We drive railway tunnels by drilling and blasting, and want one rig that drills the whole face and then lifts the crew who charge it.
Please design a three-boom tunnel drilling jumbo with a basket boom, on its own wheeled carrier.

1. We need 30 a year. Aim for a works cost below €1.1 million each.
2. From one stand, it drills parallel holes over an arched face 11 m wide at its widest and 10 m high at the crown.
3. Each boom carries our standard rock drill: 18.8 kW, 167 kg, 1,025 mm long, T38 shank. It sits on four M16 bolts at 500 × 210 mm, with its shank axis 88 mm above its feet. Push it with 20 kN.
4. Use our stock of T38-R32 rods, 5,525 mm long, with 48 mm bits. One rod must drill at least 4.5 m deep.
5. The basket takes 450 kg of people and explosives. Its floor must reach 9 m ahead of the point where its boom turns, at any height from 1 to 8 m, and stay within 5° of level.
6. Folded for travel, the rig is at most 17 m long and 4.5 m wide. It weighs at most 55 t.
7. It travels without site power, at 12 km/h on the level, and climbs 1 in 5.
8. While drilling it runs from the tunnel's 380 V three-phase supply: 400 A, with motors totalling at most 200 kW.
9. Two operators sit under a roof and can see the whole face. Anyone in the cab, in the basket or at either side can stop the rig.
10. No boom or basket may fall if a hose bursts. The basket must come down without power.
11. The tunnel is wet and gritty, and stones fall. Mechanics change the feeds' wearing parts with hand tools.
12. The maker is a heavy steel fabricator with a machine shop but no foundry. Hydraulic units and axles are bought in.

**Design reasoning**

## What the face asks of a boom

Each feed must stay parallel to the tunnel while its boom swings and lifts, so the head has to cancel what the root does. Drilling pushes back with 20 kN at the end of a boom and head more than 6 m long. That moment, together with the weight of the feed, sizes almost everything above the deck.

## Getting to the crown

| Question | Chosen | Alternative | Why it loses |
|---|---|---|---|
| Height | Outer booms on lifting arms | Three booms at the carrier's nose | From a root 2.4 m high at 65° of lift, the boom must be 7.2 m long, not 5.5 m |
| Upright boom posts | Arm and link as a parallelogram | Single arm with a powered post | The post must turn back through 103°, which needs another driven joint on each side |
| Arm cylinder | Three-stage | Single-stage | Its pins go from 962 to 2,445 mm apart; a single stage cannot more than double its length |
| Drill feed | Short cylinder with doubling ropes | Direct cylinder | A 50 mm rod standing out 5.2 m buckles at about 24 kN, against 20 kN of thrust |
| Basket boom | Two sliding sections | One section with the same 2.8 m stroke | At 8 m height its floor's centre reaches only 7.6 m |

The arms are 1,900 mm long and carry the outer boom roots from 2.8 to 5.8 m above the floor. The third boom stays on the pedestal at 2.4 m and works between them.

## Holding an outer boom

The boom sticks out ahead of its arm and so twists it. Upward thrust at full reach gives 20 kN × 6.76 m = 135 kN·m. The arm is a closed box about 450 × 230 mm with 15 mm webs, so shear is 135e6 / (2 × 450 × 230 × 15) = 43 MPa. The boom's weight comes on top, but twice this moment still stays below 90 MPa, against about 205 at yield in shear. Diaphragms stand over the ends of the cylinder lugs. The post is also a closed box, notched where the link swings.

Two cylinders lift each arm. Folded, their lever is only 0.11 m, but their largest stages are then at work: 2 × 305 kN × 0.11 m = 67 kN·m, against a load that I estimate at 45.

## Two cylinders for two movements

A cross link at the boom's root gives swing and lift. Two equal 130/70 cylinders work both: equal strokes lift, opposite strokes swing. At 35° of swing they give (279 + 198) kN × 0.18 m = 86 kN·m. The thrust acts 3.91 m to the side and asks 78. One cylinder alone would give about 50. But the same cylinders also carry the boom, which at full reach takes an estimated 110 kN of push from each. That leaves 2 × (279 - 110) kN × 0.18 m = 61 kN·m, so full thrust at full swing needs a shorter reach. With the telescope almost in, I estimate 80 kN each, which leaves 72. The edge of an 11 m face asks 20 kN × 3.33 m = 67. That 7% hangs on my guess of the load, so the boom's weights must be worked out before release; above 93 kN each, the cylinders must grow. The head repeats the arrangement with 110/56 cylinders.

The drill boom's telescope is round, because round tubes can be honed and ground to a close running fit. Two keys stop it turning. Its 180 mm inner tube has a 27.5 mm wall. Drilling straight up at full reach, the thrust bends it with 20 kN × 3.68 m = 74 kN·m, or 167 MPa. With the weight of head and feed I estimate 320 MPa, half the yield of 42CrMo4. Fatigue under the chrome and at the keys' screw holes has still to be calculated. At full stroke, guide and tail ring are still 487 mm apart, centre to centre.

A bought rotary actuator rolls the feed. It gives 24 kN·m; the dumped feed, run right out, asks an estimated 21.

## One rod, one beam

The 5,525 mm rod, the drill and the nose fittings set a beam of 7,000 mm. A 63/50 cylinder relieved at 130 bar pushes 40.5 kN. Ropes halve this to 20.3 kN and double its 2,600 mm stroke to 5,200. The ropes bear 95 kN.

The beam is a trough with four vee rails, extruded in 6061-T6. It weighs 165 kg. The same section in steel would add about 310 kg, or 20 kN·m at the boom's root. It is one length with nothing welded to it, since a weld would soften the aluminium. Ninety beams a year justify a die. Stainless strips cover the rails, and acetal liners run on them in shimmed holders.

## People in the basket

Three nested boxes put the basket's pin 11.09 m from the lift pivot. Level and fully out, the payload asks 450 × 9.81 × 11.93 = 53 kN·m and the three boxes 48. The lift cylinders give 214 at their shortest lever, which leaves 113 for the basket, the telescope cylinders and shocks.

A levelling cylinder follows an inclinometer. The controller aims for 2°, and the inclinometer's own contact trips the safety relay beyond 5°. A hand pump on the carrier lowers the boom, but it has no selector for levelling.

## Making thirty a year

Without a foundry, and with only 60 support arms a year, patterns for steel castings would not pay. The large structures are therefore welded plate. This is the main choice made for cost. Most cylinders also share one 50 mm pin size.

| Pieces | Material | Process and what it asks |
|---|---|---|
| Frame, pedestal, arms, posts | S355 | Cut and folded plate, welded; main pivots bored in line afterwards |
| Basket boom, jack beam | S355 box section | Sawn and drilled; bolted bronze pads take up the tubes' tolerance |
| Outer boom tubes | S355 | Sawn, drilled, honed from both ends |
| Inner boom tubes | 42CrMo4 | Sawn, milled for keys, ground, hard chromed |
| Cross links, knuckles | 42CrMo4 | Flame-cut, bored both ways |
| Pins | 42CrMo4 | Turned, hardened, ground |
| Pivot bushes, boom guides | Phosphor bronze | Turned; guides also broached |
| Feed beams | 6061-T6 | Extruded, sawn, drilled, tapped |
| Hoods, tanks, guards | S235 | Cut and folded sheet |

## Power, hoses and bought units

There are three 55 kW pump sets, one for each drill's worth of oil: 140 l/min at 210 bar is 49 kW. A 200 kW diesel drives the wheels through a two-speed gearbox. Axles, cylinders, jacks, slewing ring, reel drives and switchgear are bought.

Hoses run in sleeves along both sides of each drill boom. They pass the roll-over in slack loops, which bear the actuator's half turn either way and save a swivel. The drill's hoses roll over drums on the feed. Hoses behind the folding arms clear deck and tank by an estimated 18 mm, so they must be routed carefully and held by clamps on arm and post, which aren't in the model yet.

## Assembly and service

1. Weld the frame; fit sliders and jacks.
2. Bolt on the pedestal; pin arms, links and posts.
3. Fit running gear and tanks, then machinery and hoods.
4. Lower the cab onto its masts.
5. Build the basket boom, then each drill boom from its base plate outward.
6. Route hoses, fill, bleed and calibrate.

The hood roof unbolts so that a crane can lift out the pump sets. Engine hatches open with wing screws.

## Check against the brief

| Need | Verdict |
|---|---|
| 1. Cost | Not costed; welded plate, common pins and bought units serve it. Whether it stays below €1.1 million needs shop hours and suppliers' quotes |
| 2. Face 11 × 10 m | Reach met at the widest point, 12.8 m, and at the crown, where 10 m needs about 35° of lift at full reach. Full thrust at the edges is to be worked out with the boom's true weights and tested, and so are the lower corners, since the cylinders' strokes limit combined swing and lift |
| 3. Drill and 20 kN | Bolt pattern and shank height met. Thrust is 20.3 kN before friction in slides and sheaves. At a friction of 0.1 the front sheave's bush alone takes 0.1 × 40.5 kN × 22.5 / 132 = 0.7 kN, so 20 kN is missed. The relief valve must be set above 130 bar, to a pressure found by testing the thrust at the bit; ropes and feed cylinder then bear more |
| 4. Hole of 4.5 m | Met: 5.18 m |
| 5. Basket | Reach met at 8 m height: floor's centre 10.8 m ahead. At 1 m the basket boom's room above the lowered centre boom and its feed is to be tested, and so are load and levelling |
| 6. Folded size, mass | Met by layout: about 15.2 × 4.0 m. Mass taken as 45.8 t from another maker's rig of this class, to be weighed |
| 7. Travel | Climb met by calculation: 147 kN of pull against 88 for 1 in 5. Speed isn't shown: 12 km/h asks about 270 l/min for the 250 cm³ motor, and the travel pump's size is still to be fixed |
| 8. Supply | Met: about 370 A; motors total 195 kW |
| 9. Operators, stops | Two seats, a roof and four stop buttons: met. The view from the cab, which rises 1.2 m, is to be tested |
| 10. Burst hose, lost power | Load-holding valves, a self-locking slewing drive and the hand pump are provided; to be tested. Missed for a level floor: the hand pump doesn't work the levelling cylinder, so the floor tips as the boom comes down without power. It needs one more selector valve. Nor can the pump lower the centre boom, which must therefore be down before anyone rides: the controller must lock the basket boom until the centre boom's angle, roll-over and dump sensors show both boom and feed down, and then hold them there as long as the basket is in use |
| 11. Water, stones, service | Wipers, sealed boxes, guards and an 8 mm roof are provided; stone impact and hand-tool changes to be tested |
| 12. Maker | Met for the foundry: no castings to make. Extruding the beams and hard chroming the inner tubes need outside firms, still to be chosen |

Some margins are thin:

- **Jack beam:** with all booms swung to one side, I estimate 269 kN on one front jack and a local peak of 338 MPa in the slider's or sleeve's wall, against a yield of 345. A margin of 2% is too little for what keeps the rig, and anyone in its basket, from tipping: slider and sleeve need thicker walls, which are still to be worked out and will add weight. The thicker beam then needs a strain test before anyone rides.
- **Boom swing:** with the feed rolled fully outward at full swing and reach, the thrust asks 85 kN·m. The cylinders have about 61 left while they carry the boom, so thrust or reach must be cut there.
- **Roll-over:** about 1° of backlash moves the drill's axis 15 mm. The buyer must still say whether holes may lie that far off; if not, the actuator needs less backlash.
- **Basket:** the centre boom must be lowered before the basket boom can come down.

The model below still has 20 mm walls in the jack beam, no lock between centre boom and basket boom, no levelling selector at the hand pump, no clamps for the hoses behind the arms, no size for the travel pump, and the feed's relief at 130 bar. The first five must be put right before it is released; the relief can be set on the first rig.

design.py (build123d, millimetres) builds the pieces and their assembly, and ends with product, the parts list, where each made piece names the folder of its shop programs. Its other words: bodies: what moves as one, the first standing still; joins: how the copies of a body hold; joints: a tree, each at 0 in the pose drawn; stops: copies that meet at the end of a range; loops: pins that close a linkage; couples: gears, screws, belts and cables; cables: drawn only; order: each copy with the way it comes from, and how far; show: about six seconds of the product at work; carries: the load of its use; yearly: how many are made in a year; spec: the ratings, loads, sizes and flows of such a product; drives: what moves each axis; tools: tool points with their payload. Part 1 of 7:

FILE: design.py
"""Three-boom tunnel drilling jumbo with a basket boom, standing on its jacks with the booms raised.

The origin lies on the floor between the front jacks; the carrier runs back along +y.
Booms, feeds and basket are laid out in frames of their own: X forward, Z up.
"""

import math
from collections import defaultdict, namedtuple
from contextlib import contextmanager

from build123d import *


X, Y, Z = Vector(1, 0, 0), Vector(0, 1, 0), Vector(0, 0, 1)
SIDES = (-1, 1)


def polar(r, degrees):
    return r * math.cos(math.radians(degrees)), r * math.sin(math.radians(degrees))


def ring_of(count, circle, first=None):
    return [polar(circle / 2, (180 / count if first is None else first) + 360 * k / count) for k in range(count)]


def grid(us, vs):
    return [(u, v) for u in us for v in vs]


def both(half):
    return -half, half


def moved(points, du, dv):
    return [(u + du, v + dv) for u, v in points]


def hoop(span, rise):
    return [(-span / 2, 0), (-span / 2, rise), (span / 2, rise), (span / 2, 0)]


def length(span):
    return span[1] - span[0]


def middle(span):
    return (span[0] + span[1]) / 2


# Materials and finishes
S355, S235, ALLOY = "structural steel S355", "mild steel S235", "alloy steel 42CrMo4"
BRONZE, ACETAL, STAINLESS, ALUMINIUM, NITRILE = "phosphor bronze", "acetal (POM)", "stainless steel 304", "aluminium 6061-T6", "rubber NBR"
ORANGE, GREY, BLACK, PALE = "#e2421b paint", "#5b616d paint", "#1e1f24 paint", "#c4c7cc paint"
HOSE = "black rubber"

# Fits
PLAY = 0.2  # comes off a pin that passes two welded lugs
PRESS = 0.09  # a bush is so much larger than its seat; its flange or its neighbours also trap it
END_PLAY = 0.5
LEAD_IN, BORE_CHAMFER = 1, 1.5
EDGE_BREAK = 0.5  # cut edges that a hand meets are deburred and broken with a flap disc before painting; they are drawn square

# Fasteners are grade 10.9 and go in with thread locker. Pitch, clearance hole, across flats and height of a hexagon head, cap head and its key
Thread = namedtuple("Thread", "pitch clear flats head cap key")
METRIC = {3: Thread(0.5, 3.4, 5.5, 2, 5.5, 2.5), 4: Thread(0.7, 4.5, 7, 2.8, 7, 3), 6: Thread(1, 6.6, 10, 4, 10, 5),
          10: Thread(1.5, 11, 16, 6.4, 16, 8), 12: Thread(1.75, 13.5, 18, 7.5, 18, 10), 16: Thread(2, 17.5, 24, 10, 24, 14),
          20: Thread(2.5, 22, 30, 12.5, 30, 17), 24: Thread(3, 26, 36, 15, 36, 19)}
Clip = namedtuple("Clip", "thick groove slot band")
CIRCLIPS = {50: Clip(2, 47, 2.15, 5.1), 70: Clip(2.5, 67, 2.65, 6.6)}  # DIN 471
PIN_HEAD, PIN_COLLAR, PIN_TIP = 8, 7, 10
WASHER_T = 3
NIPPLE_D, NIPPLE_L, GREASE_WAY, PIN_GREASE_AT, BOSS_GREASE_AT = 6, 5.5, 5, 40, 62  # DIN 71412 A

# Hydraulic cylinders, all on one size of pin
SYSTEM_BAR = 210
Ram = namedtuple("Ram", "bore rod stroke closed relief", defaults=[SYSTEM_BAR])  # relief: the bar at which its push is limited
RAM_PIN, RAM_NECK, RAM_BASE, RAM_PISTON, RAM_GLAND = 50, 70, 25, 50, 55
EYE_R, EYE_W, EYE_GAP = 42, 60, 61
BALL_D, BALL_EYE_R, BALL_EYE_W = 72, 54, 36
FORK_GAP, FORK_DEEP = 101, 78
LUG_T, LUG_R, LUG_REACH, LUG_FOOT = 20, 50, 130, 60
LUG_OFF = (EYE_GAP + LUG_T) / 2

# Main pivots of the support arms, basket boom and feed holders
PIVOT_D, PIVOT_SEAT, BOSS_D, BOSS_L, PIVOT_FLANGE = 100, 115, 152, 100, 5
CAP_D, CAP_T, CAP_HOLES, KEEPER_SCREWS = 160, 12, [(-25, 0), (25, 0)], [(0, -63), (0, 63)]  # the keeper is bolted to pin and collar, so that only the bushes turn

# Box sections slide in each other on bolted bronze pads, which are faced to suit the tubes as they come
Section = namedtuple("Section", "w h wall span")
PAD_W, WIDE_PAD_W, PAD_T, PAD_L, PAD_IN, PAD_PITCH, PAD_RISE = 100, 186, 14, 150, 120, 80, 45
JACK_PAD_W, NARROW_PAD_W, JACK_PAD_RISE = 200, 70, 75
JACK_PAD_SPAN, JACK_PAD_CUP = (-75, 125), 12  # from the middle of its bolts: at the sleeve's mouth it reaches under the collar

# Frame and running gear
RAIL_OUT, RAIL_T, FRAME_NOSE, FRAME_SPLICE, FRAME_TAIL, FRAME_BOTTOM = 500, 60, 170, 3905, 7800, 560
RAIL_IN = RAIL_OUT - RAIL_T
WEB_T, NOSE_TOP, DECK_Z, DECK_T, DECK_HALF, TAIL_HALF = 30, 1450, 1600, 20, 1350, 900
DECK_UNDER = DECK_Z - DECK_T
ROOT_GAP = 2  # keeps a plate's edge out of a burnt inside corner
DECK_EDGES = (2280, 4140, 5820, FRAME_TAIL)
CROSS_MEMBERS = (2295, 3065, FRAME_SPLICE)
MAIN_DUCT, LOWER_DUCT, TRAVEL_DUCT, DUCT_RISER_Y, ENGINE_DUCT = (330, 1460), (365, 1130), (130, 1460), 2400, (280, 5990)
FRONT_AXLE_Y, REAR_AXLE_Y, AXLE_Z, AXLE_SEAT_Z, AXLE_SEAT_T = 950, 4600, 870, 1060, 25
AXLE_BOLTS = grid((420, 560), both(200))
REAR_AXLE_Z, PENDULUM, TRUNNION_D, AXLE_STOP_Z = 805, 6, 140, 125  # the rear axle swings, so that one wheel may stand 250 above the other
Tyre = namedtuple("Tyre", "d w rim_w")
FRONT_TYRE, REAR_TYRE, RIM_D = Tyre(1360, 380, 280), Tyre(1230, 315, 230), 610  # 14.00-24 and 12.00-24
FRONT_HUB_X, WHEEL_OFFSET, REAR_WHEEL_OFFSET, WHEEL_T = 1050, 225, -100, 15
WHEEL_STUDS, WHEEL_BORE, STUD_D, STUD_PITCH, STUD_HOLE, WHEEL_NUT_H = ring_of(10, 335), 281, 22, 1.5, 26, 27  # ISO 4107
KINGPIN_X, REAR_HUB_X, STEER_RANGE = 800, 1290, (-25, 25)
STEER_ARM = (75, 340)  # the arms splay outward: their lines meet on the front axle
GEARBOX_BOLTS, SHAFT_BOLTS, SHAFT_L = grid(both(260), (700, 1300)), ring_of(4, 130), 1100
GEARBOX_FLANGES = (2600, 3130)
TANK_X, TANK_Y, TANK_Z, TANK_T, TANK_BOLTS = (540, 1290), (2390, 3640), (690, 1550), 6, grid((2600, 3500), (900, 1350))
# A tank's fittings, from its middle: the filler on top, the drain under it, and the ports in its rear end
FILLER_AT, FILLER_D, TANK_COVER_AT, TANK_COVER_D, PORT_L = (275, 345), 60, (170, -130), 260, 90
Port = namedtuple("Port", "at d inside")
OIL_PORTS = Port((-265, -320), 114, 120), Port((-150, -50), 76, 900)  # 420 l/min leave at 0.9 m/s, and come back under the surface at the far end
FUEL_PORTS = Port((-265, -385), 28, 120), Port((-150, -50), 28, 120)
SUCTION_DUCT, RETURN_DUCT = (-640, 4640), (-980, 4010)
MUDGUARD_R, MUDGUARD_T, MUDGUARD_SPAN, MUDGUARD_ARC = 720, 6, (RAIL_OUT, 1480), (55, 162)

# Jacks
JACK_X, JACK_BOX, JACK_SPAN, JACK_CAP_T, JACK_BOLTS = 1900, 220, (520, 1195), 15, ring_of(4, 130)
JACK_RAM, JACK_OUT = Ram(160, 110, 450, 805), 390
JACK_BEAM_Z, JACK_BEAM_SLOPE, KEEL_T, SLEEVE_COLLARS, TIE_DOWN_AT, TIE_DOWN_REACH = 990, 9, 20, (975, 1225), 500, 90
SLIDER_RAM, SLIDER_BASE, JACK_HOSE, GROMMET_D = Ram(63, 40, 520, 1010), 105, (90, 90), 60
JACK_BEAM_RUN = math.cos(math.radians(JACK_BEAM_SLOPE))
SLEEVE = Section(280, 380, 20, (KEEL_T / 2 / JACK_BEAM_RUN, 1250))
SLIDER = Section(210, 310, 20, (140, (JACK_X - JACK_BOX / 2) / JACK_BEAM_RUN - SLIDER_RAM.stroke))
SLEEVE_PADS_AT, SLIDER_PADS_AT = 1120, 225
SLIDER_CORNER, SLEEVE_COLLAR_RIM = 2 * SLIDER.wall, 40
REAR_JACK_Y, REAR_JACK_PAD = 5980, 60

# Operator's station, from the middle of its floor's front edge
CAB_Y, CAB_LOW, CAB_HALF, CAB_L, CAB_H, CAB_FLOOR_T, CAB_T, CAB_SIDE_T = 2540, 1620, 1060, 1380, 1140, 15, 4, 6
CAB_FRONT = [(140, 0), (140, 90), (2, 640), (2, CAB_H), (70, CAB_H)]
CAB_RAM, CAB_RAM_Z, CAB_OUT = Ram(80, 50, 1200, 1490), 1100, 1190
MAST, MAST_X, MAST_H, MAST_SLEEVE = 140, 450, 2100, Section(190, 190, 10, (60, 760))
MAST_Y, MAST_PADS_AT = CAB_L + MAST_SLEEVE.h / 2, (MAST_SLEEVE.span[0] + PAD_IN, MAST_SLEEVE.span[1] - PAD_IN)
ROOF_RAM, ROOF_OUT, ROOF_POSTS, ROOF_POST_BOLTS = Ram(100, 90, 700, 1370), 700, grid(both(730), [1250]), ring_of(4, 170)
ROOF_HALF, ROOF_SPAN, ROOF_BEAM, ROOF_PAD_T, ROOF_BEAM_Y = 1010, (-200, CAB_L), 130, 20, 220  # lowered, its front edge passes behind the pedestal
ROOF_STAY_Z, ROOF_STAY_T = 1050, 20  # a stay takes each column's bending off its foot
DESK_Z, DESK_T, CAB_BACK_T, CAB_DOOR, CAB_STEP = 780, 6, 12, (430, 930), (410, 910)
SEAT_FEET, PANEL_FEET, BUTTON_FEET, LAMP_FEET = grid(both(130), both(130)), [(-250, 0), (250, 0)], [(-48, 0), (48, 0)], [(-70, 0), (70, 0)]
SEATS, PANELS, DESK_BUTTON, LAMPS = grid(both(330), [850]), grid((-600, 0, 600), [190]), (960, 190), both(620)

# Machinery deck
HOOD_HALF, HOOD_TOP, HOOD_SPAN, HOOD_END_T, HOOD_T = 1250, 2570, DECK_EDGES[1:3], 10, 4
DOOR_PATH, DOOR_OPEN, DOOR_RANGE, HINGE_R = [(12, 0), (60, 0), (115, -90), (165, -500), (115, -965)], {-1: 72, 1: 0}, (0, 72), 12
STRUT_FOOT, STRUT_HEAD, STRUT_CLOSED, STRUT_STROKE = (-60, -925), (60, -330), 600, 365
HOOD_BEAM, HOOD_BEAMS = (30, 60), (-1225, -700, 700, 1225)
HOOD_BOLTS = grid(HOOD_BEAMS, [HOOD_TOP - HOOD_BEAM[1] / 2])
DOOR_VENT_H, DOOR_VENT_ROWS, DOOR_VENT_SPANS = 10, range(40, 230, 22), ((-150, 210), (240, 600))  # rows on each side of the middle bend
FOOT_T, VALVE_FOOT_T = 18, 15
PUMP_SETS = grid((-940, -360, 220), [5300])
PUMP_FEET, PUMP_FOOT_HOLE, PUMP_FOOT_T = grid(both(203), both(174.5)), 24, 30  # IEC 60072 frame 250M
COOLER_AT, COOLER_FEET = (-680, 4275), [(-300, 0), (300, 0)]
WATER_PUMP_AT, COMPRESSOR_AT, SKID_FEET = (930, 5170), (930, 5580), [(-265, 0), (265, 0)]
ENGINE_AT, ENGINE_FEET, RADIATOR_HALF, RADIATOR_SPAN, RADIATOR_TOP = (0, 6750), grid(both(370), both(420)), 460, (720, 880), 900
EXHAUST_AT, TAILPIPE, EXHAUST_FLANGE_D, EXHAUST_FLANGE_T, EXHAUST_BOLTS = (330, 200, 500), (102, 3, 1100), 180, 10, ring_of(4, 145)
BATTERY_AT, BATTERY_FEET = (-1230, 2870), [(0, -300), (0, 300)]
DUMP_VALVE_AT, HAND_PUMP_AT, BLOCK_FEET = (-70, 4480), (-1230, 3620), [(-85, 0), (85, 0)]
CABINET_AT, CABINET, CABINET_FEET = (700, 4600), (760, 880, 480), grid((80, 400), both(405))
GEAR_FEET = [(0, -95), (0, 95)]
STARTERS, CONTROLLERS, BREAKER, SUPPLY, SAFETY_RELAY = grid((-240, 0, 240), [150]), grid((-240, 0, 240), [730]), (240, 490), (0, 490), (-240, 490)
GLAND_PLATE = (-330, 330, 272, 368)
EARTH_BAR_AT, EARTH_BAR_FEET, EARTH_STUDS = (650, 4720), [(0, -110), (0, 110)], [(0, v) for v in (-60, 0, 60)]
CABINET_SCREWS = grid(both(365), (15, 865))
COVER_HALF, COVER_T, COVER_BOLTS = 570, 3, grid([605], (5950, 7650))  # it lifts off between the reels' drives
COVER_VENT, COVER_VENTS = (25, 300), grid(range(1700, 2400, 45), (-660, -320, 20, 360))  # 0.96 m2 in all, for 4 m3/s of cooling air
GRILLE_SLOT, GRILLE_SLOTS = (490, 45), grid((-510, 20), range(1680, 2450, 60))
HATCH, HATCHES, HATCH_LAP, HATCH_SCREWS = (780, 560), both(350), 55, grid(both(420), both(200))
VALVE_FEET, VALVE_STAND_Y, VALVES = [(-240, 0), (240, 0)], 2490, grid([830], (2050, 2400))
REEL_AT, REEL_D, REEL_DRUM_D, REEL_T, REEL_DRUM_T, REEL_SPAN, REEL_STAND_X = (6690, 2000), 1700, 1100, 10, 5, (970, 1430), 880
REEL_BOLTS, REEL_HUB_BOLTS, REEL_HUB_D = ring_of(4, 330), ring_of(4, 140), 200
LADDER_Y, LADDER_Z, RUNG_PITCH = (2800, 3470), (790, 1690), 270
HAND_TUBE = (34, 3, 100)
UPPER_LADDER_X, UPPER_LADDER_PATH = 1320, hoop(440, 1000)  # it hangs from the cab's step, and sinks through a notch in the deck
CABLE_GUIDE_PATH = hoop(360, 800)
GUIDE_ARM_Y, GUIDE_ARM_SPAN = 7640, (700, 1440)
DECK_BUTTONS = grid(both(1270), [3900])
PEDESTAL_BOLTS = grid(both(410), (1010, 1330, 1560, *range(1750, 2151, 100)))  # close together at the rear, which the booms lift

# Pedestal and support arms: each arm and its link keep a post upright
PEDESTAL_HALF, PEDESTAL_FACE, PEDESTAL_TOP, PEDESTAL_SPAN, CENTRE_BOOM_Z = 310, 1200, 2410, (940, 2270), 2400
PEDESTAL_BASE_T = 50
PEDESTAL_FLOOR = NOSE_TOP + PEDESTAL_BASE_T
ARM_Y, ARM_PIVOT, ARM_L, LINK_RISE, ARM_ANGLE, ARM_RANGE = 1950, (470, 2600), 1900, 750, 43.5, (-59.5, 43.5)
FORK_HALF, FORK_T, COLLAR_L = 250, 25, 35
ARM_BOSS_Y = FORK_HALF - PIVOT_FLANGE - END_PLAY
ARM_WEB_W, ARM_SIDE_T, ARM_WEB_T, ARM_BEND_R, ARM_TUBE_WALL = 430, 20, 15, 45, 20
ARM_TOP, ARM_BELLY = [(110, 105), (1630, -123), (1735, -55)], [(110, -128), (1790, -380), (1940, -270), (1985, -120)]
ARM_LUG_AT, ARM_LUG_FOOT, FRAME_LUG_FOOT = 849, 150, 78  # along the belly
ARM_DIAPHRAGMS = (20, ARM_LUG_AT - ARM_LUG_FOOT + 10, ARM_LUG_AT + ARM_LUG_FOOT - 10, 1440)  # at the root, over both ends of the lugs and at the knee
ARM_CLOSER_IN, ARM_CLOSER_L = 35, 256  # the plate that shuts the box under the tip's tube
LINK_FRONT = ARM_BOSS_Y - BOSS_L - END_PLAY
ARM_RAM, ARM_STAGES, ARM_RAM_Y, ARM_RAM_Z = Ram(140, 88, 515, 955), (128, 108, 88), 110, 640  # stroke of each stage
ARM_VALVE_AT = 520  # along the arm's top
POST_BOOM, POST_TOP = (-200, 1880), 2040  # from the arm's tip, outward and up
POST_WALL_AT, POST_WALL_T, POST_FOOT = 90, 15, 180
POST_INNER_AT, POST_INNER_TOP, POST_FLOOR_AT, POST_LINK_WAY = -115, 1250, 200, (535, 1085)  # an inner wall and a floor close the box against the boom's twist
POST_HANDLE_PATH = hoop(400, 180)

# Basket boom
SLEW_Y, SLEW_H, SLEW_FLANGE_T, SLEW_BOLTS, TURRET_BOLTS = 1570, 175, 35, ring_of(12, 610), ring_of(12, 500, 0)
BASKET_SWING_RANGE, BASKET_LIFT_RANGE, BASKET_LEVEL_RANGE = (-42, 42), (-15, 55), (-55, 15)
BASKET_SWING, BASKET_LIFT, BASKET_OUT, BASKET_LEVEL = -1.5, 33.3, (2200, 2400), 0
CENTRE_BOOM_DOWN = {"centre boom lift": -44, "centre head tilt": 44}  # out of the way of the basket boom as it comes down
TURRET_PIVOT, BASKET_AXIS, TURRET_HALF = (-170, 700), -120, 140  # the pivot from the turret's floor; the boom's axis lies under it
BASKET_LIFT_RAM, BASKET_LIFT_Y, BASKET_LIFT_FOOT, BASKET_LIFT_AT = Ram(120, 80, 860, 1180), 78, 300, 1800
TURRET_FLOOR_T, DOUBLER_T, SHORT_LUG_REACH = 50, 30, 110  # the lift cylinders push along these plates, across their lugs
SECTIONS = (Section(280, 360, 10, (140, 4620)), Section(230, 310, 10, (800, 5090)), Section(180, 260, 8, (1300, 5340)))
BASKET_RAM, BASKET_RAM_AT = Ram(110, 85, 2800, 3080, 70), (1925, 1150)  # it pushes 67 kN and pulls 80 against 45 of friction at the pads, and would buckle at 210
BASKET_RAM_DROP = SECTIONS[0].h / 2 + DOUBLER_T + SHORT_LUG_REACH
MIDDLE_COLLAR_AT, PUSH_LUG_HEEL = SECTIONS[1].span[1] - 20, 300  # the heel spreads the cylinder's moment along the tube's thin floor
BASKET_NIPPLES = [SECTIONS[1].span[0] + PAD_IN + out for out in (0, BASKET_RAM.stroke)]  # over the tail's upper pad
HANGER, HANGER_R, HANGER_T, HANGER_AT = (-260, -285), 78, 25, 2150  # the hoses run through an eye in each collar, and one more on the base
FAIRLEAD_D, FAIRLEAD_BORE, FAIRLEAD_FLANGE, FAIRLEAD_SCREWS = 110, 80, 6, ring_of(3, 132)
GUIDE_RODS, GUIDE_ROD_L, GUIDE_ROD_HOLE = [(-205, -40), (-205, 100)], 3400, 40  # one beside each sliding section keeps the slack hoses off it
TIP_AT = SECTIONS[2].span[1] + 150
LEVEL_RAM, LEVEL_FOOT, LEVEL_HEAD = Ram(63, 40, 420, 700), -260, (50, 950)
FLOOR_AT, FLOOR_L, FLOOR_HALF, FLOOR_NOSE, FLOOR_T = (140, 55), 1400, 600, (180, 280), 5  # rear edge from the pin; nose: half width, depth
SLOTS, FLOOR_RIBS = grid(range(170, 1100, 128), range(-455, 456, 91)), (234, 1002)
TOE_H, TOE_T, TOE_IN_BY, PANEL_T, POST_L, COPE = 150, 4, 8, 10, 516, 10  # the rail stands 1100 high
TOE_FACE = TOE_IN_BY + TOE_T / 2
RAIL_IN_BY, RAIL_PITCH = TOE_FACE + HAND_TUBE[0] / 2, POST_L + HAND_TUBE[0]
RAIL_HALF, RAIL_SHOULDER = FLOOR_HALF - RAIL_IN_BY, FLOOR_L - FLOOR_NOSE[1] - 15
FRONT_RAIL_HALF = [(780, RAIL_HALF), (RAIL_SHOULDER, RAIL_HALF), (FLOOR_L - RAIL_IN_BY, FLOOR_NOSE[0] - 10)]
FRONT_RAIL_PATH = FRONT_RAIL_HALF + [(u, -v) for u, v in FRONT_RAIL_HALF[::-1]]
REAR_RAIL_PATH = [(230, RAIL_HALF), (RAIL_IN_BY, RAIL_HALF), (RAIL_IN_BY, -RAIL_HALF), (230, -RAIL_HALF)]
FRONT_POSTS, REAR_POSTS = grid((800, 1030), both(RAIL_HALF)) + grid([FLOOR_L - RAIL_IN_BY], both(120)), grid([180], both(RAIL_HALF)) + grid([RAIL_IN_BY], both(250))
BASKET_PANEL, BASKET_VALVE, BASKET_BUTTON = (-200, 1040), (-400, 290), (-400, 640)
BASKET_CONSOLE, TILT_SENSOR, BASKET_GLAND, HARNESS_EYES = (-410, 880), (-510, 720), (-400, 725), [(-565, 990), (-565, 890)]
BASKET_KG = 450

# Drill boom: a cross link and two cylinders at the root, the same at the head, and a telescope between.
# Each range is whole with the other axis of its pair in the middle; the cylinders' strokes round off the corners.
# The controller keeps the booms clear of each other, and the centre one clear of the frame's nose.
SWING_RANGE, LIFT_RANGE, ROLL_RANGE, DUMP_RANGE = (-35, 35), (-30, 65), (-180, 180), (0, 90)
HEAD_TILT_RANGE, HEAD_SWING_RANGE = (-65, 30), (-45, 45)
CROSS, CROSS_OFFSET, CROSS_PIN, CROSS_SEAT = 150, 170, 70, 80
CHEEK_IN, CHEEK_R, LIFT_CHEEK_T, SWING_CHEEK_T, SWING_CHEEK_FOOT = 80, 75, 40, 60, 160  # a swing cheek takes 270 kN along its pin at full lift
TOOLING_HOLES = grid([-95], both(105))  # they hold the swing cheek on the mill
KNUCKLE, KNUCKLE_H, KNUCKLE_OFFSET, KNUCKLE_SEAT = 100, 150, 120, 60
HEEL_BUSH_L, HEEL_FLANGE_D, HEEL_FLANGE_T = 60, 96, 5  # two bushes take the 19 kN m that cock a knuckle at full lift, at 70 MPa
HEEL_PLAY = 1.25  # at each end of a knuckle: its two shelves are welded on, and their gap may come out 2 narrow
SHELF_GAP = KNUCKLE_H + 2 * (HEEL_FLANGE_T + HEEL_PLAY)
SHELF_T = 50  # a shelf takes 155 kN across it at full lift
SHELF_OFF = (SHELF_GAP + SHELF_T) / 2
MOUNT_T, MOUNT_HALF, MOUNT_TOP, MOUNT_BOTTOM = 40, 300, 140, -790
MOUNT_BOLTS = grid(both(200), (90, -90, -400, -748))
Tripod = namedtuple("Tripod", "spread drop ball")  # the cylinders' pivots on the plate, and one ball on the boom
ROOT_TRIPOD = Tripod(230, -580, (1420, 150, -340))
HEAD_AT = 3900  # lift pin to head pin, retracted
HEAD_TRIPOD = Tripod(130, 320, (HEAD_AT - 1050, 110, 270))
ROOT_RAM, HEAD_RAM = Ram(130, 70, 830, 1165), Ram(110, 56, 490, 900)  # the head's stroke ends before a rod meets the boom's end plate
TELESCOPE_RAM, TELESCOPE_BASE = Ram(100, 70, 1600, 2885), 205
END_PLATE_T = 25
HONING, GRINDING = 0.6, 1  # out of the outer tube's bore, and off the inner tube's diameter
OUTER_D, OUTER_WALL, OUTER_SPAN = 240, 20, (LUG_REACH + END_PLATE_T, 2280)
OUTER_BORE = OUTER_D - 2 * OUTER_WALL + HONING
GUIDE_FLANGE_D, GUIDE_FLANGE_T, GUIDE_L, GUIDE_R, GUIDE_BOLTS = 312, 25, 150, 122, ring_of(12, 280)  # the screws hold 28 kN m of twist by friction
GUIDE_SPIGOT, GUIDE_GREASE_AT, SOCKET_D, SOCKET_L = 35, 70, 260, 85  # the spigot carries the guide's load
GUIDE_AT = OUTER_SPAN[1] + GUIDE_SPIGOT + 5
WIPER_T, WIPER_SCREWS = 5, ring_of(4, 218)
INNER_D, INNER_WALL, FRONT_WALL, INNER_SPAN = 180, 28, 25, (365, 2495)  # drilling upward at full reach, it bears 320 MPa, half its yield
INNER_BORE = INNER_D + GRINDING - 2 * INNER_WALL
TAIL_SHOULDER, TAIL_SEAT, TAIL_RING_L, KEEPER_T, KEEPER_BOLTS = 40, 170, 70, 10, ring_of(4, 148)
TAIL_L, TAIL_GREASE_AT = TAIL_SHOULDER + TAIL_RING_L + PLAY, INNER_SPAN[0]
KEY_W, KEY_H, KEY_SUNK, KEY_SPAN, KEY_SCREWS = 24, 8, 6, (620, 2470), range(705, 2400, 240)  # each lies in a milled seat
COUNTERSINK_M6 = 13.5
KEYWAYS = (INNER_D + 2 * (KEY_H + END_PLAY), KEY_W + 2 * PLAY)
NECK_D, NECK_L, HOOP_AT = 250, 175, 3200
FRONT_SPAN = (INNER_SPAN[1] + NECK_L, HEAD_AT - LUG_REACH - END_PLATE_T)
WING_T, WING_GUSSET_T, ROOT_WING_HALF, HEAD_WING_HALF, ROOT_GUSSETS, HEAD_GUSSETS = 20, 25, 215, 175, (1410, 1625), (2705, 2880)
GUARD_T, GUARD_AT, GUARD_W, GUARD_BOLT_Y, GUARD_PITCH = 8, 1260, 270, 165, 180
GUARD_FLOOR, STRAP_T, STRAP_BOLTS = -570, 12, grid(both(GUARD_PITCH / 2), both(30))
TRAY_T, TRAY_HALF, TRAY_TOP, TRAY_SPAN, TRAY_LOOM = 4, 225, 235, (760, 2595), (155, 135)
HEAD_PLATE_T, HEAD_HALF, HEAD_BOTTOM, HEAD_TOP = 40, 200, -230, 455
SENSOR_HOLES, SWING_NIPPLE, MAGNET_H, SENSOR_GAP = [(-62, 0), (62, 0)], Vector(*polar(1, 45)), 7, 2
SET_SCREW_L, SET_SCREW_TIP, CONE_SEAT_D, CONE_PILOT = 35, 4, 12, (5, 8)  # a cone point in a cone seat ties each cross pin to its link

# Roll-over and feed holder
ROLL_Z, ROLL_L, ROLL_D, ROLL_FLANGE_T, ROLL_OUT_T = 170, 630, 270, 30, 40
ROLL_BOLTS, ROLL_OUT_BOLTS = ring_of(12, 325), ring_of(12, 180)  # the output's screws hold 27 kN m by friction, and two dowels back them
DOWEL_D, DOWEL_L, ROLL_DOWELS = 25, 50, grid([0], both(110))
DOWEL_SEAT, DOWEL_SLIP, DOWEL_SLOT_L = DOWEL_D - 0.03, DOWEL_D + 0.05, DOWEL_D + 3  # tight in the roll plate; a hole and a radial slot in the actuator's flange take them
ROLL_TORQUE = 24000  # N m at system pressure; the dumped feed, run right out, asks 21000
ROLL_PLATE_T, ROLL_CHEEK_Y, ROLL_SPIGOT_D = 25, 115, 100
DUMP_AT = (130, 185)  # the dump axis, from the actuator's output face
FEED_OFFSET, CROSS_TUBE_END = 560, -150
HOLDER_HALF, HOLDER_T, HOLDER_SPAN, HOLDER_TOP, HOLDER_BOTTOM, HOLDER_KEEL = 90, 10, (-750, 1330), 150, -90, (-450, 1230)
CROSS_TUBE_TOP = FEED_OFFSET - HOLDER_HALF - PIVOT_FLANGE - END_PLAY
DUMP_SHAFT_SPAN = (CROSS_TUBE_END - PIVOT_FLANGE - END_PLAY, FEED_OFFSET + HOLDER_HALF + 15)
SHAFT_LEAD = (0.4, 4)  # ground on with the journal
DUMP_RAM, DUMP_RAM_Y, DUMP_LEVER, DUMP_LEVER_ANGLE, DUMP_TIP = Ram(110, 56, 360, 825), 310, 250, -45, 990
OUTRIGGER, OUTRIGGER_SPAN = (80, 100), (-HOLDER_HALF - 10, 310)  # it passes both walls of the holder
EXTENSION_RAM, EXTENSION_Z, EXTENSION_BASE = Ram(80, 63, 1800, 2350, 70), 100, 1200  # it stalls on the rock at 35 kN, under a third of its buckling load
HOLDER_SADDLES = (-540, 1080)
RAIL_TUBE = (27, 3, 70)  # diameter, wall, bend radius
OUTRIGGER_AT, HOLDER_RAIL_Z = DUMP_TIP + LUG_REACH + OUTRIGGER[0] / 2, -35
HOLDER_RAIL_PATH = [(650, -HOLDER_HALF), (650, -190), (1380, -190), (1380, 200), (OUTRIGGER_AT + OUTRIGGER[0] / 2, 200)]

# Feed, from the beam's rear end and underside
BEAM_L, BEAM_H, BEAM_HALF, BEAM_IN, BEAM_FLOOR, BEAM_BACK = 7000, 170, 93, 81, 16, -4000
VEE = 22  # half height of the 90 degree guide rails
RAILS = (VEE, BEAM_H - VEE)
STRIP_LEG, STRIP_T = 30, 1.5
STRIP_L = 6000  # the angle's stock length; a short strip covers the rest of each rail
STRIP_TIP = BEAM_HALF + VEE + STRIP_T * math.sqrt(2)
BEAM_PORTS = grid(both(95), RAILS)
SADDLE_T, SADDLE_IN, SADDLE_DEEP, SADDLE_LEG = 8, 150, 42, 72  # deep: from the web's inside to the rails
SLIDE_L, LONG_SLIDE_L, CRADLE_L, SLIDE_PITCH, LONG_SLIDE_PITCH = 220, 400, 700, 140, 300
# A slide is a plastic liner, dovetailed into a metal holder whose jaws reach over the rail. The shim behind it is picked to set the play
SHIM_T, SLIDE_PLAY, SLIDE_HALF, LINER_FACE, LINER_BACK = 2, 0.3, 31, (101, 20), (128, 22)
SADDLE_TOP = RAILS[1] + SADDLE_DEEP + SADDLE_T
BEAM_Z = HOLDER_TOP + HOLDER_T + SADDLE_T + SADDLE_DEEP - VEE
ANCHOR_AT, ANCHOR_T, ANCHOR_BOLTS = 1050, 12, grid(both(110), both(45))
ANCHOR_REACH = BEAM_Z - EXTENSION_Z - ANCHOR_T
FEED_RAM, FEED_RAM_Z = Ram(63, 50, 2600, 0, 130), 62  # for 20 kN at the bit
FEED_PORT_Y = 50  # both ports lie in the rod's foot, behind holes in the tail plate
CARRIAGES, CRADLE_AT, BULKHEAD_AT = (180, 4270), 850, 3500
DOG_SPAN, STOP_D, STOP_L, STOP_Z = (520, 580), 50, 80, 85  # the cylinder ends the stroke; the stops keep the cradle on the beam while its ropes are off
FEED_STOPS = (DOG_SPAN[0] - STOP_D / 2, DOG_SPAN[1] + 2 * FEED_RAM.stroke + STOP_D / 2)
BULKHEAD_BOLTS = [(-45, 85), (45, 85)]
ROPE_R, ROPE_Z, ROPE_D, ROPE_GROOVE_R = 66, 143, 10, 5.3  # compacted eight-strand rope, 95 kN
SHEAVE_JOURNAL, SHEAVE_SEAT, SHEAVE_BUSH_L, SHEAVE_RIM_T = 45, 55, 50, 30
SHEAVE_Z = ROPE_Z - SHEAVE_BUSH_L / 2
ROPE_ANCHOR_HALF, ROPE_EAR, TERMINAL_L = 100, 30, 130  # the ropes' ends are locked on the bench
TENSIONER_AT = (3950, 4010)  # a screwed sleeve and its lock ring move the front sheave and so tension both ropes; a bar turns them from above
DRUM_D, DRUM_H, DRUM_RIM, DRUM_AXLE, DRUM_AXLE_L = 280, 89.5, 6, 25, 180  # two drums, one on the other
DRILL_PAD_T, DRILL_BOLTS = 20, grid(both(250), both(105))
DRILL_AXIS, DRILL_L, DRILL_REAR = 88, 1025, -450
DRILL_Z = SADDLE_TOP + DRILL_PAD_T + DRILL_AXIS
SHANK_END, ROD_L, ROD_D, COUPLING_L, BIT_THREAD = 740, 5525, 38, 180, 60
NOSE_T, NOSE_Z, NOSE_STUB_L, NOSE_PLATE_T, CENTRALISER_SEAT = 20, 140, 80, 20, 70
CENTRALISER_BUSH = (90, 12, 35)  # flange diameter, flange thickness, length
BIT_GUARD_Z, BIT_GUARD = DRILL_Z + 130, (50, 20, 190)

# Sensor collection box
BOX_AT, BOX_SIZE, BOX_FEET, BOX_LID_SCREWS = -305, (180, 120, 60), [(-105, 0), (105, 0)], grid(both(80), both(50))
BOARD_SIZE, BOARD_T, BOARD_Z, BOARD_HOLES = (130, 80), 1.6, 14, grid(both(60), both(35))

# As they stand: boom swing, lift, telescope, head tilt, head swing, feed extension, and the side on which the feed lies
Pose = namedtuple("Pose", "swing lift out tilt turn extension hand")
OUTER_POSE = Pose(-1.2, 25, 1440, -22, 0.3, 150, -1)
BOOM_POSES = {"left": OUTER_POSE, "centre": Pose(-6, 20.5, 20, -20.5, 6, 250, -1), "right": OUTER_POSE._replace(out=1570, hand=1)}

# Hoses and cables: outside diameters. Lines that run together lie in one sleeve, and leave it where they are needed.
BOOM_SLEEVE, MAIN_SLEEVE, BASKET_SLEEVE, SMALL_SLEEVE = 92, 110, 72, 52
SUCTION_HOSE, RETURN_HOSE, BIG_HOSE, MAIN_HOSE, SMALL_HOSE = 118, 76, 42, 34, 24
MAINS_CABLE, MOTOR_CABLE, CONTROL_CABLE, LEAD, CORE = 50, 26, 14, 8, 3
CHAIN, EARTH = 8, "#9dbb2a rubber"
BOARD_TERMINALS = [(-40, -35), *grid((36.5, 48.5), both(35))]  # the trunk, and four pressure sensors in the boom's valve bank
VALVE_PORTS_Y, LOWER_PORTS_Z = VALVE_STAND_Y - 90, VALVES[0][1] - 100


# ---------------------------------------------------------------- the parts list

pieces = {}


def title(make):
    return make.__name__.removeprefix("make_").replace("_", " ").capitalize()


def made(material=S355, finish=ORANGE, **more):
    def listed(make):
        pieces[title(make)] = {"folder": make.__name__.removeprefix("make_"), "material": material, "finish": finish, **more}
        return make
    return listed


def bought(name, finish=None, kg=None, material="steel", **more):
    def listed(make):
        looks = {"finish": finish, "material": material} if finish else {}
        pieces[title(make)] = {"bought": name, **looks, **({"grams": round(kg * 1000)} if kg else {}), **more}
        return make
    return listed


def threads(d, mouths, way, depth, male=False, pitch=None):
    return [{"male": male, "d": d, "pitch": pitch or METRIC[d].pitch, "from": list(p), "to": list(Vector(p) + way * depth)} for p in mouths]


# ---------------------------------------------------------------- sketches and features that many pieces share

def oblong(u0, u1, v0, v1, r=0):
    return [(u0, v0, r), (u1, v0, r), (u1, v1, r), (u0, v1, r)]


def symmetric(half):
    """A half outline, and its mirror image in u."""
    return half + [(-p[0], *p[1:]) for p in half[::-1] if p[0]]


def around(u, v, r):
    """In an outline: an arc of radius r about this centre."""
    return u, v, r, "centre"


def outline(corners):
    """A face from corners (u, v), rounded corners (u, v, r) and arcs around(u, v, r); a number gives a disc."""
    if not isinstance(corners, list):
        return Face(Wire.make_circle(corners / 2))
    spots, arcs = [Vector(c[0], c[1]) for c in corners], []
    for k, corner in enumerate(corners):
        r = corner[2] if len(corner) > 2 else 0
        back, on = ((spots[j % len(spots)] - spots[k]).normalized() for j in (k - 1, k + 1))
        inward = (back + on).normalized() * r / math.sin(math.radians(back.get_angle(on)) / 2) if r and len(corner) == 3 else Vector()
        arcs.append((spots[k] + inward, math.copysign(r, on.cross(back).Z)))
    straights = []
    for (a, ra), (b, rb) in zip(arcs, arcs[1:] + arcs[:1]):
        way = (b - a).normalized().rotate(Axis.Z, math.degrees(math.asin((ra - rb) / (b - a).length)))
        straights.append((a + way.cross(Z) * ra, b + way.cross(Z) * rb, way))
    edges = []
    for (start, end, way), (following, _, _) in zip(straights, straights[1:] + straights[:1]):
        edges.append(Edge.make_line(start, end))
        if (following - end).length > 1e-6:
            edges.append(Edge.make_tangent_arc(end, way, following))
    return Face(Wire(edges))


def block(x0, x1, y0, y1, z0, z1, r=0):
    """A box between these faces, its upright edges rounded by r."""
    return Solid.extrude(outline(oblong(x0, x1, y0, y1, r)).translate(Z * z0), Z * (z1 - z0))


def rod(d, start, way, length):
    return Solid.make_cylinder(d / 2, length, Plane(start, z_dir=way))


def rods(d, starts, way, length):
    return [rod(d, start, way, length) for start in starts]


def chamfered_bore(d, centre, axis, long):
    r, half = d / 2, long / 2
    return aim(centre, axis) * turned([(0, -half), (r + BORE_CHAMFER, -half), (r, BORE_CHAMFER - half), (r, half - BORE_CHAMFER), (r + BORE_CHAMFER, half), (0, half)])


def countersink(d, mouth, out):
    return aim(mouth, out) * turned([(0, -d / 2), (d / 2, 0), (d / 2, 1), (0, 1)])


def unit(solids, less=()):
    """Solids fused to one, less others."""
    with BuildPart() as part:
        add(solids)
        if less:
            add(list(less), mode=Mode.SUBTRACT)
    return part.part


def plate(corners, thick, holes=None, windows=(), less=()):
    """A flat piece or a length of section, centred on z = 0. holes: {diameter: centres}."""
    with BuildPart() as part:
        with BuildSketch() as sketch:
            add(outline(corners))
            if windows:
                add([outline(window) for window in windows], mode=Mode.SUBTRACT)
            for d, centres in (holes or {}).items():
                with Locations(*centres):
                    Circle(d / 2, mode=Mode.SUBTRACT)
        extrude(sketch.sketch, amount=thick / 2, both=True)
        if less:
            add(list(less), mode=Mode.SUBTRACT)
    return part.part


def folded(path, thick, radius, width, less=()):
    """Sheet whose middle follows path, with this inside radius; the bends lie along z."""
    spots, skins = [Vector(p[0], p[1]) for p in path], []
    ways = [(b - a).normalized() for a, b in zip(spots, spots[1:])]
    for side in SIDES:
        skin = []
        for spot, before, after in zip(spots, ways[:1] + ways, ways + ways[-1:]):
            corner = spot + Z.cross(before + after) * (side * thick / 2 / (1 + before.dot(after)))
            turn = before.cross(after).Z * side
            skin.append((corner.X, corner.Y, 0 if abs(turn) < 1e-9 else radius if turn > 0 else radius + thick))
        skins += skin[::-side]
    return plate(skins, width, less=less)


def turned(profile, less=()):
    """A profile of (radius, z) revolved about z."""
    with BuildPart() as part:
        with BuildSketch(Plane.XZ) as sketch:
            add(outline(profile))
        revolve(sketch.sketch, Axis.Z)
        if less:
            add(list(less), mode=Mode.SUBTRACT)
    return part.part


def box_tube(w, h, wall, length, less=()):
    return plate(oblong(*both(w / 2), *both(h / 2), 2 * wall), length, windows=[oblong(*both(w / 2 - wall), *both(h / 2 - wall), wall)], less=less)


def round_tube(d, wall, length, less=()):
    return plate(d, length, {d - 2 * wall: [(0, 0)]}, less=less)


def bent_tube(path, d, wall, radius):
    with BuildPart() as part:
        with BuildLine() as centre:
            FilletPolyline(*path, radius=radius)
        with BuildSketch(Plane(Vector(path[0]), z_dir=Vector(path[1]) - Vector(path[0]))):
            Circle(d / 2)
            Circle(d / 2 - wall, mode=Mode.SUBTRACT)
        sweep(path=centre.line)
    return part.part


def lug(r, reach, foot, bore, thick):
    """The bore lies at the origin, and the foot reach behind it."""
    return plate([(-reach, -foot), around(0, 0, r), (-reach, foot)], thick, {bore: [(0, 0)]})


def bore_profile(d, z0, z1, lead=LEAD_IN):
    """A bore from z1 down to z0, with a lead-in at both mouths."""
    return [(d / 2 + lead, z1), (d / 2, z1 - lead), (d / 2, z0 + lead), (d / 2 + lead, z0)]


def flanged_bush(bore, seat, length, flange_d, flange, grease_at=None):
    """Grease comes in along x."""
    r = (seat + PRESS) / 2
    return turned([(flange_d / 2, -flange), (flange_d / 2, 0), (r, 0), (r, length - 2 * LEAD_IN), (r - LEAD_IN, length), *bore_profile(bore, -flange, length)],
                  [rod(GREASE_WAY, Z * grease_at, X, seat)] if grease_at else ())


def headed_pin(d, grip, grease_at=None):
    """The head bears on z = 0; the groove takes a DIN 471 circlip. Grease goes from a nipple in the head to a cross hole."""
    r, clip, groove, tip = (d - PLAY) / 2, CIRCLIPS[d], grip + END_PLAY, grip + PIN_TIP
    head, mouth = d / 2 + PIN_COLLAR, Z * -PIN_HEAD
    ways = [rod(NIPPLE_D, mouth, Z, PIN_HEAD), rod(GREASE_WAY, mouth, Z, PIN_HEAD + grease_at + GREASE_WAY), rod(GREASE_WAY - 1, (-r, 0, grease_at), X, d)] if grease_at else []
    return turned([(0, -PIN_HEAD), (head - LEAD_IN, -PIN_HEAD), (head, LEAD_IN - PIN_HEAD), (head, 0), (r, 0), (r, groove), (clip.groove / 2, groove),
                   (clip.groove / 2, groove + clip.slot), (r, groove + clip.slot), (r, tip - 2 * LEAD_IN), (r - LEAD_IN, tip), (0, tip)], ways)


def circlip(d):
    clip = CIRCLIPS[d]
    with BuildPart() as part:
        with BuildSketch():
            Circle(clip.groove / 2 + clip.band)
            Circle(clip.groove / 2, mode=Mode.SUBTRACT)
            Rectangle(clip.band, d, align=(Align.CENTER, Align.MAX), mode=Mode.SUBTRACT)
        extrude(amount=clip.thick)
    return part.part


def hexagon(flats, high):
    with BuildPart() as part:
        with BuildSketch():
            RegularPolygon(flats / 2, 6, major_radius=False)
        extrude(amount=high)
    return part.part


def hex_bolt(d, length):
    return unit([hexagon(METRIC[d].flats, METRIC[d].head), rod(d, (0, 0, 0), -Z, length)])


def cap_screw(d, length):
    with BuildPart() as part:
        add([rod(METRIC[d].cap, (0, 0, 0), Z, d), rod(d, (0, 0, 0), -Z, length)])
        with BuildSketch(Plane.XY.offset(d)):
            RegularPolygon(METRIC[d].key / 2, 6, major_radius=False)
        extrude(amount=-0.55 * d, mode=Mode.SUBTRACT)
    return part.part


SENSED = "eye ends, CANopen length sensor"


def ram_name(ram, ends="eye ends"):
    relief = f", piston side relieved at {ram.relief} bar" if ram.relief < SYSTEM_BAR else ""
    return f"hydraulic cylinder {ram.bore}/{ram.rod} x {ram.stroke}, {ends}, load-holding valve, {SYSTEM_BAR} bar{relief}"


def ram_tube(ram):
    return round(ram.bore * 1.18)


def push(ram):
    return math.pi / 4 * ram.bore ** 2 * ram.relief / 10


def pull(ram):
    return math.pi / 4 * (ram.bore ** 2 - ram.rod ** 2) * SYSTEM_BAR / 10


def ram_eye(x, way, r=EYE_R, width=EYE_W, neck=RAM_NECK):
    return [rod(2 * r, (x, -width / 2, 0), Y, width), block(*sorted((x, x + way * neck)), *both(width / 2), *both(0.6 * r))]


def ram_room(ram, floor):
    """The bore from its floor at x, and the gland."""
    length = ram.stroke + RAM_PISTON
    return [rod(ram.bore, (floor, 0, 0), X, length), rod(ram.rod + PLAY, (floor + length, 0, 0), X, RAM_GLAND)]


def ram_length(ram):
    return RAM_BASE + ram.stroke + RAM_PISTON + RAM_GLAND


def barrel(ram, ball=False, eye=None):
    """The base pin lies along y at the origin, and the rod leaves along +x. With eye, the eye's width, it is a slim one with its valve in the base."""
    d, front = ram_tube(ram), RAM_NECK + ram_length(ram)
    with BuildPart() as part:
        add([rod(d, (RAM_NECK, 0, 0), X, ram_length(ram)), *(ram_eye(0, 1, BALL_EYE_R, BALL_EYE_W) if ball else ram_eye(0, 1)), *([rod(2 * EYE_R - 16, (0, -eye / 2, 0), Y, eye)] if eye else [])])
        if not eye:  # the load-holding valve, its pipe to the rod side, and the gland nut
            add([block(170, 270, -30, 30, d / 2 - 12, d / 2 + 34), rod(16, (270, 0, d / 2 + 16), X, front - 350),
                 block(front - 90, front - 60, -15, 15, d / 2 - 5, d / 2 + 30), rod(d + 8, (front - 45, 0, 0), X, 45)])
        add([*ram_room(ram, RAM_NECK + RAM_BASE), rod(RAM_PIN, (0, -200, 0), Y, 400)], mode=Mode.SUBTRACT)
        if ball:
            Sphere((BALL_D + PLAY) / 2, rotation=(90, 0, 0), mode=Mode.SUBTRACT)
    return part.part


def piston_rod(ram, fork=False):
    """As it lies in the closed barrel."""
    tail, neck = RAM_NECK + RAM_BASE, FORK_DEEP + RAM_BASE if fork else RAM_NECK
    with BuildPart() as part:
        add([rod(ram.bore - PLAY, (tail, 0, 0), X, RAM_PISTON), rod(ram.rod, (tail, 0, 0), X, ram.closed - neck - tail)])
        if not fork:
            add(ram_eye(ram.closed, -1))
            add(rod(RAM_PIN, (ram.closed, -EYE_W, 0), Y, 2 * EYE_W), mode=Mode.SUBTRACT)
    return part.part


def rod_fork(ram):
    jaw = block(ram.closed - FORK_DEEP, ram.closed + FORK_DEEP, *both(FORK_GAP / 2), *both(FORK_DEEP))
    return unit(ram_eye(ram.closed, -1, LUG_R, FORK_GAP + 2 * LUG_T, FORK_DEEP + RAM_BASE), [rod(RAM_PIN, (ram.closed, -FORK_GAP, 0), Y, 2 * FORK_GAP), jaw])


# ---------------------------------------------------------------- fasteners, pins and bushes

@bought("ISO4762 M3x6")
def make_board_screw():
    return cap_screw(3, 6)

@bought("ISO4762 M6x16")
def make_cap_screw_m6():
    return cap_screw(6, 16)


@bought("ISO10642 M6x25")
def make_key_screw():
    return turned([(0, -25), (3, -25), (3, -3.72), (6.72, 0), (0, 0)], [Pos(0, 0, -2.5) * hexagon(4, 2.5)])


@bought("ISO4762 M16x50")
def make_cap_screw_m16():
    return cap_screw(16, 50)


@bought("ISO4762 M20x60")
def make_cap_screw_m20():
    return cap_screw(20, 60)


@bought("ISO4762 M20x80")
def make_long_cap_screw_m20():
    return cap_screw(20, 80)


@bought("ISO4017 M10x25")
def make_bolt_m10():
    return hex_bolt(10, 25)


@bought("ISO4017 M10x30")
def make_long_bolt_m10():
    return hex_bolt(10, 30)


@bought("ISO4017 M12x25")
def make_bolt_m12():
    return hex_bolt(12, 25)


@bought("ISO4017 M12x35")
def make_slide_bolt():
    return hex_bolt(12, 35)


@bought("ISO4017 M12x45")
def make_long_bolt_m12():
    return hex_bolt(12, 45)


@bought("ISO4017 M16x35")
def make_bolt_m16():
    return hex_bolt(16, 35)


@bought("ISO4017 M20x50")
def make_bolt_m20():
    return hex_bolt(20, 50)


@bought("ISO4017 M20x55")
def make_motor_bolt():
    return hex_bolt(20, 55)


@bought("ISO7089 M20")
def make_washer_m20():
    return unit([rod(37, (0, 0, 0), Z, WASHER_T)], [rod(21, (0, 0, 0), Z, WASHER_T)])


@bought("ISO4017 M24x65")
def make_bolt_m24():
    return hex_bolt(24, 65)


@bought("ISO4017 M24x90")
def make_long_bolt_m24():
    return hex_bolt(24, 90)


@bought("straight cone-head grease nipple, M6 x 1", "zinc steel", 0.003, "zinc steel", threads=threads(NIPPLE_D, [(0, 0, -NIPPLE_L)], Z, NIPPLE_L, male=True))
def make_grease_nipple():
    head = turned([(0, -NIPPLE_L), (NIPPLE_D / 2, -NIPPLE_L), (NIPPLE_D / 2, 3), (2.45, 4.4), (2.45, 5.8), (3.25, 6.8), (3.25, 7.9), (1.6, 10.5), (0, 10.5)])
    return unit([head, hexagon(7, 3)], [rod(2.5, Z * -NIPPLE_L, Z, NIPPLE_L + 3)])


@bought("shaft circlip DIN 471 50 x 2, groove 47 x 2.15", "blackened spring steel", 0.01, "spring steel", flexible=True)
def make_circlip_50():
    return circlip(50)


@bought("shaft circlip DIN 471 70 x 2.5, groove 67 x 2.65", "blackened spring steel", 0.022, "spring steel", flexible=True)
def make_circlip_70():
    return circlip(70)


@made(ALLOY, "steel")
def make_eye_pin():
    return headed_pin(RAM_PIN, EYE_GAP + 2 * LUG_T, PIN_GREASE_AT)


@made()
def make_cylinder_lug():
    return lug(LUG_R, LUG_REACH, LUG_FOOT, RAM_PIN, LUG_T)


@made()
def make_pivot_boss():
    return turned([(BOSS_D / 2, 0), (BOSS_D / 2, BOSS_L), *bore_profile(PIVOT_SEAT, 0, BOSS_L)], [rod(NIPPLE_D, Z * BOSS_GREASE_AT, X, BOSS_D)])


@made(BRONZE, "bronze")
def make_pivot_bush():
    return flanged_bush(PIVOT_D + PLAY, PIVOT_SEAT, 80, 140, PIVOT_FLANGE, BOSS_GREASE_AT)


@made()
def make_pivot_cap():
    return plate(150, CAP_T, {METRIC[16].clear: CAP_HOLES})


def walls_of(section, rise):
    """The way out through each of the four walls, and the place of its pad on the outside. The side pads lie above the inner cylinder's pins."""
    return [(way * side, way * side * size / 2 + Z * up) for way, size, up in ((Y, section.w, rise), (Z, section.h, 0)) for side in SIDES]


def pad_holes(section, rise, places):
    """In a tube that lies along z, with its height along y."""
    return [rod(METRIC[10].clear, (spot.Y, spot.Z, at + dz), -Vector(way.Y, way.Z), section.wall) for at, dz in grid(places, both(PAD_PITCH / 2)) for way, spot in walls_of(section, rise)]


def pad_threads():
    return rods(10, [(0, -PAD_T, z) for z in both(PAD_PITCH / 2)], Y, 2 * PAD_T)


def wear_pad(width):
    return flat_bar(width, PAD_T, PAD_L, pad_threads())


@made(BRONZE, "bronze")
def make_wear_pad():
    return wear_pad(PAD_W)


@made(BRONZE, "bronze")
def make_wide_wear_pad():
    """It takes the basket boom's 100 kN to the corners of the tubes."""
    return wear_pad(WIDE_PAD_W)


@made(BRONZE, "bronze")
def make_jack_wear_pad():
    """It cups the slider's corners, and so passes the jack's load from web to web."""
    with BuildPart() as part:
        with BuildSketch(Plane.XY.offset(JACK_PAD_SPAN[0])):
            with Locations((0, -JACK_PAD_CUP / 2)):
                Rectangle(JACK_PAD_W, PAD_T + JACK_PAD_CUP)
            with Locations((0, -(PAD_T + SLIDER.h) / 2)):
                RectangleRounded(SLIDER.w, SLIDER.h, SLIDER_CORNER, mode=Mode.SUBTRACT)
        extrude(amount=length(JACK_PAD_SPAN))
        add(pad_threads(), mode=Mode.SUBTRACT)
    return part.part


@made(BRONZE, "bronze")
def make_narrow_wear_pad():
    return wear_pad(NARROW_PAD_W)


@bought("ISO4017 M10x20")
def make_pad_bolt():
    return hex_bolt(10, 20)


# ---------------------------------------------------------------- frame and running gear

def feet_at(spots, feet):
    return [foot for spot in spots for foot in moved(feet, *spot)]


def either_side(points):
    return [(side * u, v) for side in SIDES for u, v in points]


def footed(solids, feet, d=16, thick=FOOT_T, hole=None):
    """A bought unit that stands on z = 0, with a bolt pad at each foot."""
    return unit([*solids, *[block(u - 2.2 * d, u + 2.2 * d, v - 2.2 * d, v + 2.2 * d, 0, thick) for u, v in feet]], rods(hole or METRIC[d].clear, feet, Z, thick))


def flat_bar(w, h, long, less=()):
    return plate(oblong(*both(w / 2), *both(h / 2)), long, less=less)


def axle_arch(y):
    return [(y - 300, AXLE_SEAT_Z, 40), (y + 300, AXLE_SEAT_Z, 40)]


@made(finish=GREY)
def make_front_rail():
    shape = [(FRAME_NOSE, 780), (480, 780, 40), *axle_arch(FRONT_AXLE_Y), (1520, FRAME_BOTTOM, 40), (FRAME_SPLICE, FRAME_BOTTOM), (FRAME_SPLICE, DECK_UNDER),
             (DECK_EDGES[0], DECK_UNDER), (DECK_EDGES[0], NOSE_TOP - WEB_T), (FRAME_NOSE, NOSE_TOP - WEB_T)]
    return plate(shape, RAIL_T, {METRIC[24].clear: TANK_BOLTS})


@made(finish=GREY)
def make_rear_rail():
    shape = [(FRAME_SPLICE, FRAME_BOTTOM), (4030, FRAME_BOTTOM, 40), *axle_arch(REAR_AXLE_Y), (5100, 800, 40), (6300, 800, 40), (FRAME_TAIL, 1250), (FRAME_TAIL, DECK_UNDER), (FRAME_SPLICE, DECK_UNDER)]
    return plate(shape, RAIL_T, {200: [(4130, 1330)]})


@made(finish=GREY)
def make_frame_nose():
    ways = [oblong(*sorted((side * 25, side * 190)), JACK_BEAM_Z - 100, JACK_BEAM_Z + 130, 60) for side in SIDES]
    return plate(symmetric([(RAIL_OUT, 780), (RAIL_OUT, NOSE_TOP - 90), (RAIL_OUT - 90, NOSE_TOP)]), WEB_T, {150: either_side([(200, 1260)])}, ways)


@made(finish=GREY)
def make_frame_top():
    return plate(oblong(*both(RAIL_OUT), FRAME_NOSE, DECK_EDGES[0] - ROOT_GAP), WEB_T, {24: PEDESTAL_BOLTS})


@made(finish=GREY)
def make_cross_member():
    return plate(oblong(*both(RAIL_IN), FRAME_BOTTOM + 30, DECK_UNDER), WEB_T, {240: [(0, AXLE_Z)], 150: either_side([MAIN_DUCT]), 110: [TRAVEL_DUCT, *either_side([LOWER_DUCT])], 20: GEARBOX_BOLTS})


@made(finish=GREY)
def make_frame_tail():
    return plate(symmetric([(RAIL_OUT + 40, 1230), (TAIL_HALF, 1450), (TAIL_HALF, DECK_Z)]), WEB_T, {80: [(0, 1350)]})


@made(finish=GREY)
def make_axle_seat():
    return plate(oblong(380, 600, *both(250), 10), AXLE_SEAT_T, {20: AXLE_BOLTS})


@made(finish=GREY)
def make_front_deck():
    """Over the tanks its front edge stands back with them, so that the hoses behind a folding support arm pass"""
    fillers = [(side * (middle(TANK_X) + FILLER_AT[0]), middle(TANK_Y) - side * FILLER_AT[1]) for side in SIDES]
    holes = {130: [(0, CAB_Y + CAB_L + LUG_REACH), RETURN_DUCT, *fillers], 180: either_side([(MAIN_DUCT[0], DUCT_RISER_Y)]),
             16: moved(BATTERY_FEET, *BATTERY_AT), 10: moved(BLOCK_FEET, *HAND_PUMP_AT), 6: feet_at(DECK_BUTTONS, BUTTON_FEET)}
    corners, (front, rear), notch = oblong(*both(DECK_HALF), *DECK_EDGES[:2]), (CAB_Y + y for y in CAB_STEP), UPPER_LADDER_X - 30
    nose = symmetric([(-DECK_HALF, TANK_Y[0]), (-TANK_X[0], TANK_Y[0], 30), (-TANK_X[0], DECK_EDGES[0])])
    return plate([*nose, (DECK_HALF, front), (notch, front, 15), (notch, rear, 15), (DECK_HALF, rear), *corners[2:]], DECK_T, holes)


@made(finish=GREY)
def make_machinery_deck():
    feet = feet_at([WATER_PUMP_AT, COMPRESSOR_AT], SKID_FEET) + moved(COOLER_FEET, *COOLER_AT) + moved(CABINET_FEET, *CABINET_AT)
    holes = {170: [SUCTION_DUCT], 20: feet_at(PUMP_SETS, PUMP_FEET), 16: feet, 10: moved(BLOCK_FEET, *DUMP_VALVE_AT), 6: moved(EARTH_BAR_FEET, *EARTH_BAR_AT)}
    return plate(oblong(*both(DECK_HALF), *DECK_EDGES[1:3]), DECK_T, holes, [oblong(-200, 430, 4190, 4380, 40)])


@made(finish=GREY)
def make_engine_deck():
    holes = {16: moved(ENGINE_FEET, *ENGINE_AT), 12: either_side(COVER_BOLTS), 200: [ENGINE_DUCT], 150: moved([EXHAUST_AT[:2]], *ENGINE_AT)}
    return plate(oblong(*both(TAIL_HALF), *DECK_EDGES[2:]), DECK_T, holes)


def axle_housing(half, d):
    return [rod(d, (-half, 0, 0), X, 2 * half), rod(1.6 * d, (0, -170, 0), Y, 340)]


def axle_pads(top):
    """The two pads that are bolted under the frame, and their holes."""
    return [block(*sorted((side * 385, side * 595)), *both(240), top - 25, top, 10) for side in SIDES], rods(METRIC[20].clear, [(*p, top) for p in either_side(AXLE_BOLTS)], -Z, 25)


def upright_slab(corners, y0, y1):
    return Solid.extrude(Plane.XZ.offset(-y0) * outline(corners), Y * (y1 - y0))


def flange_holes(y, z=0):
    return [(u, y, z + v) for u, v in SHAFT_BOLTS]
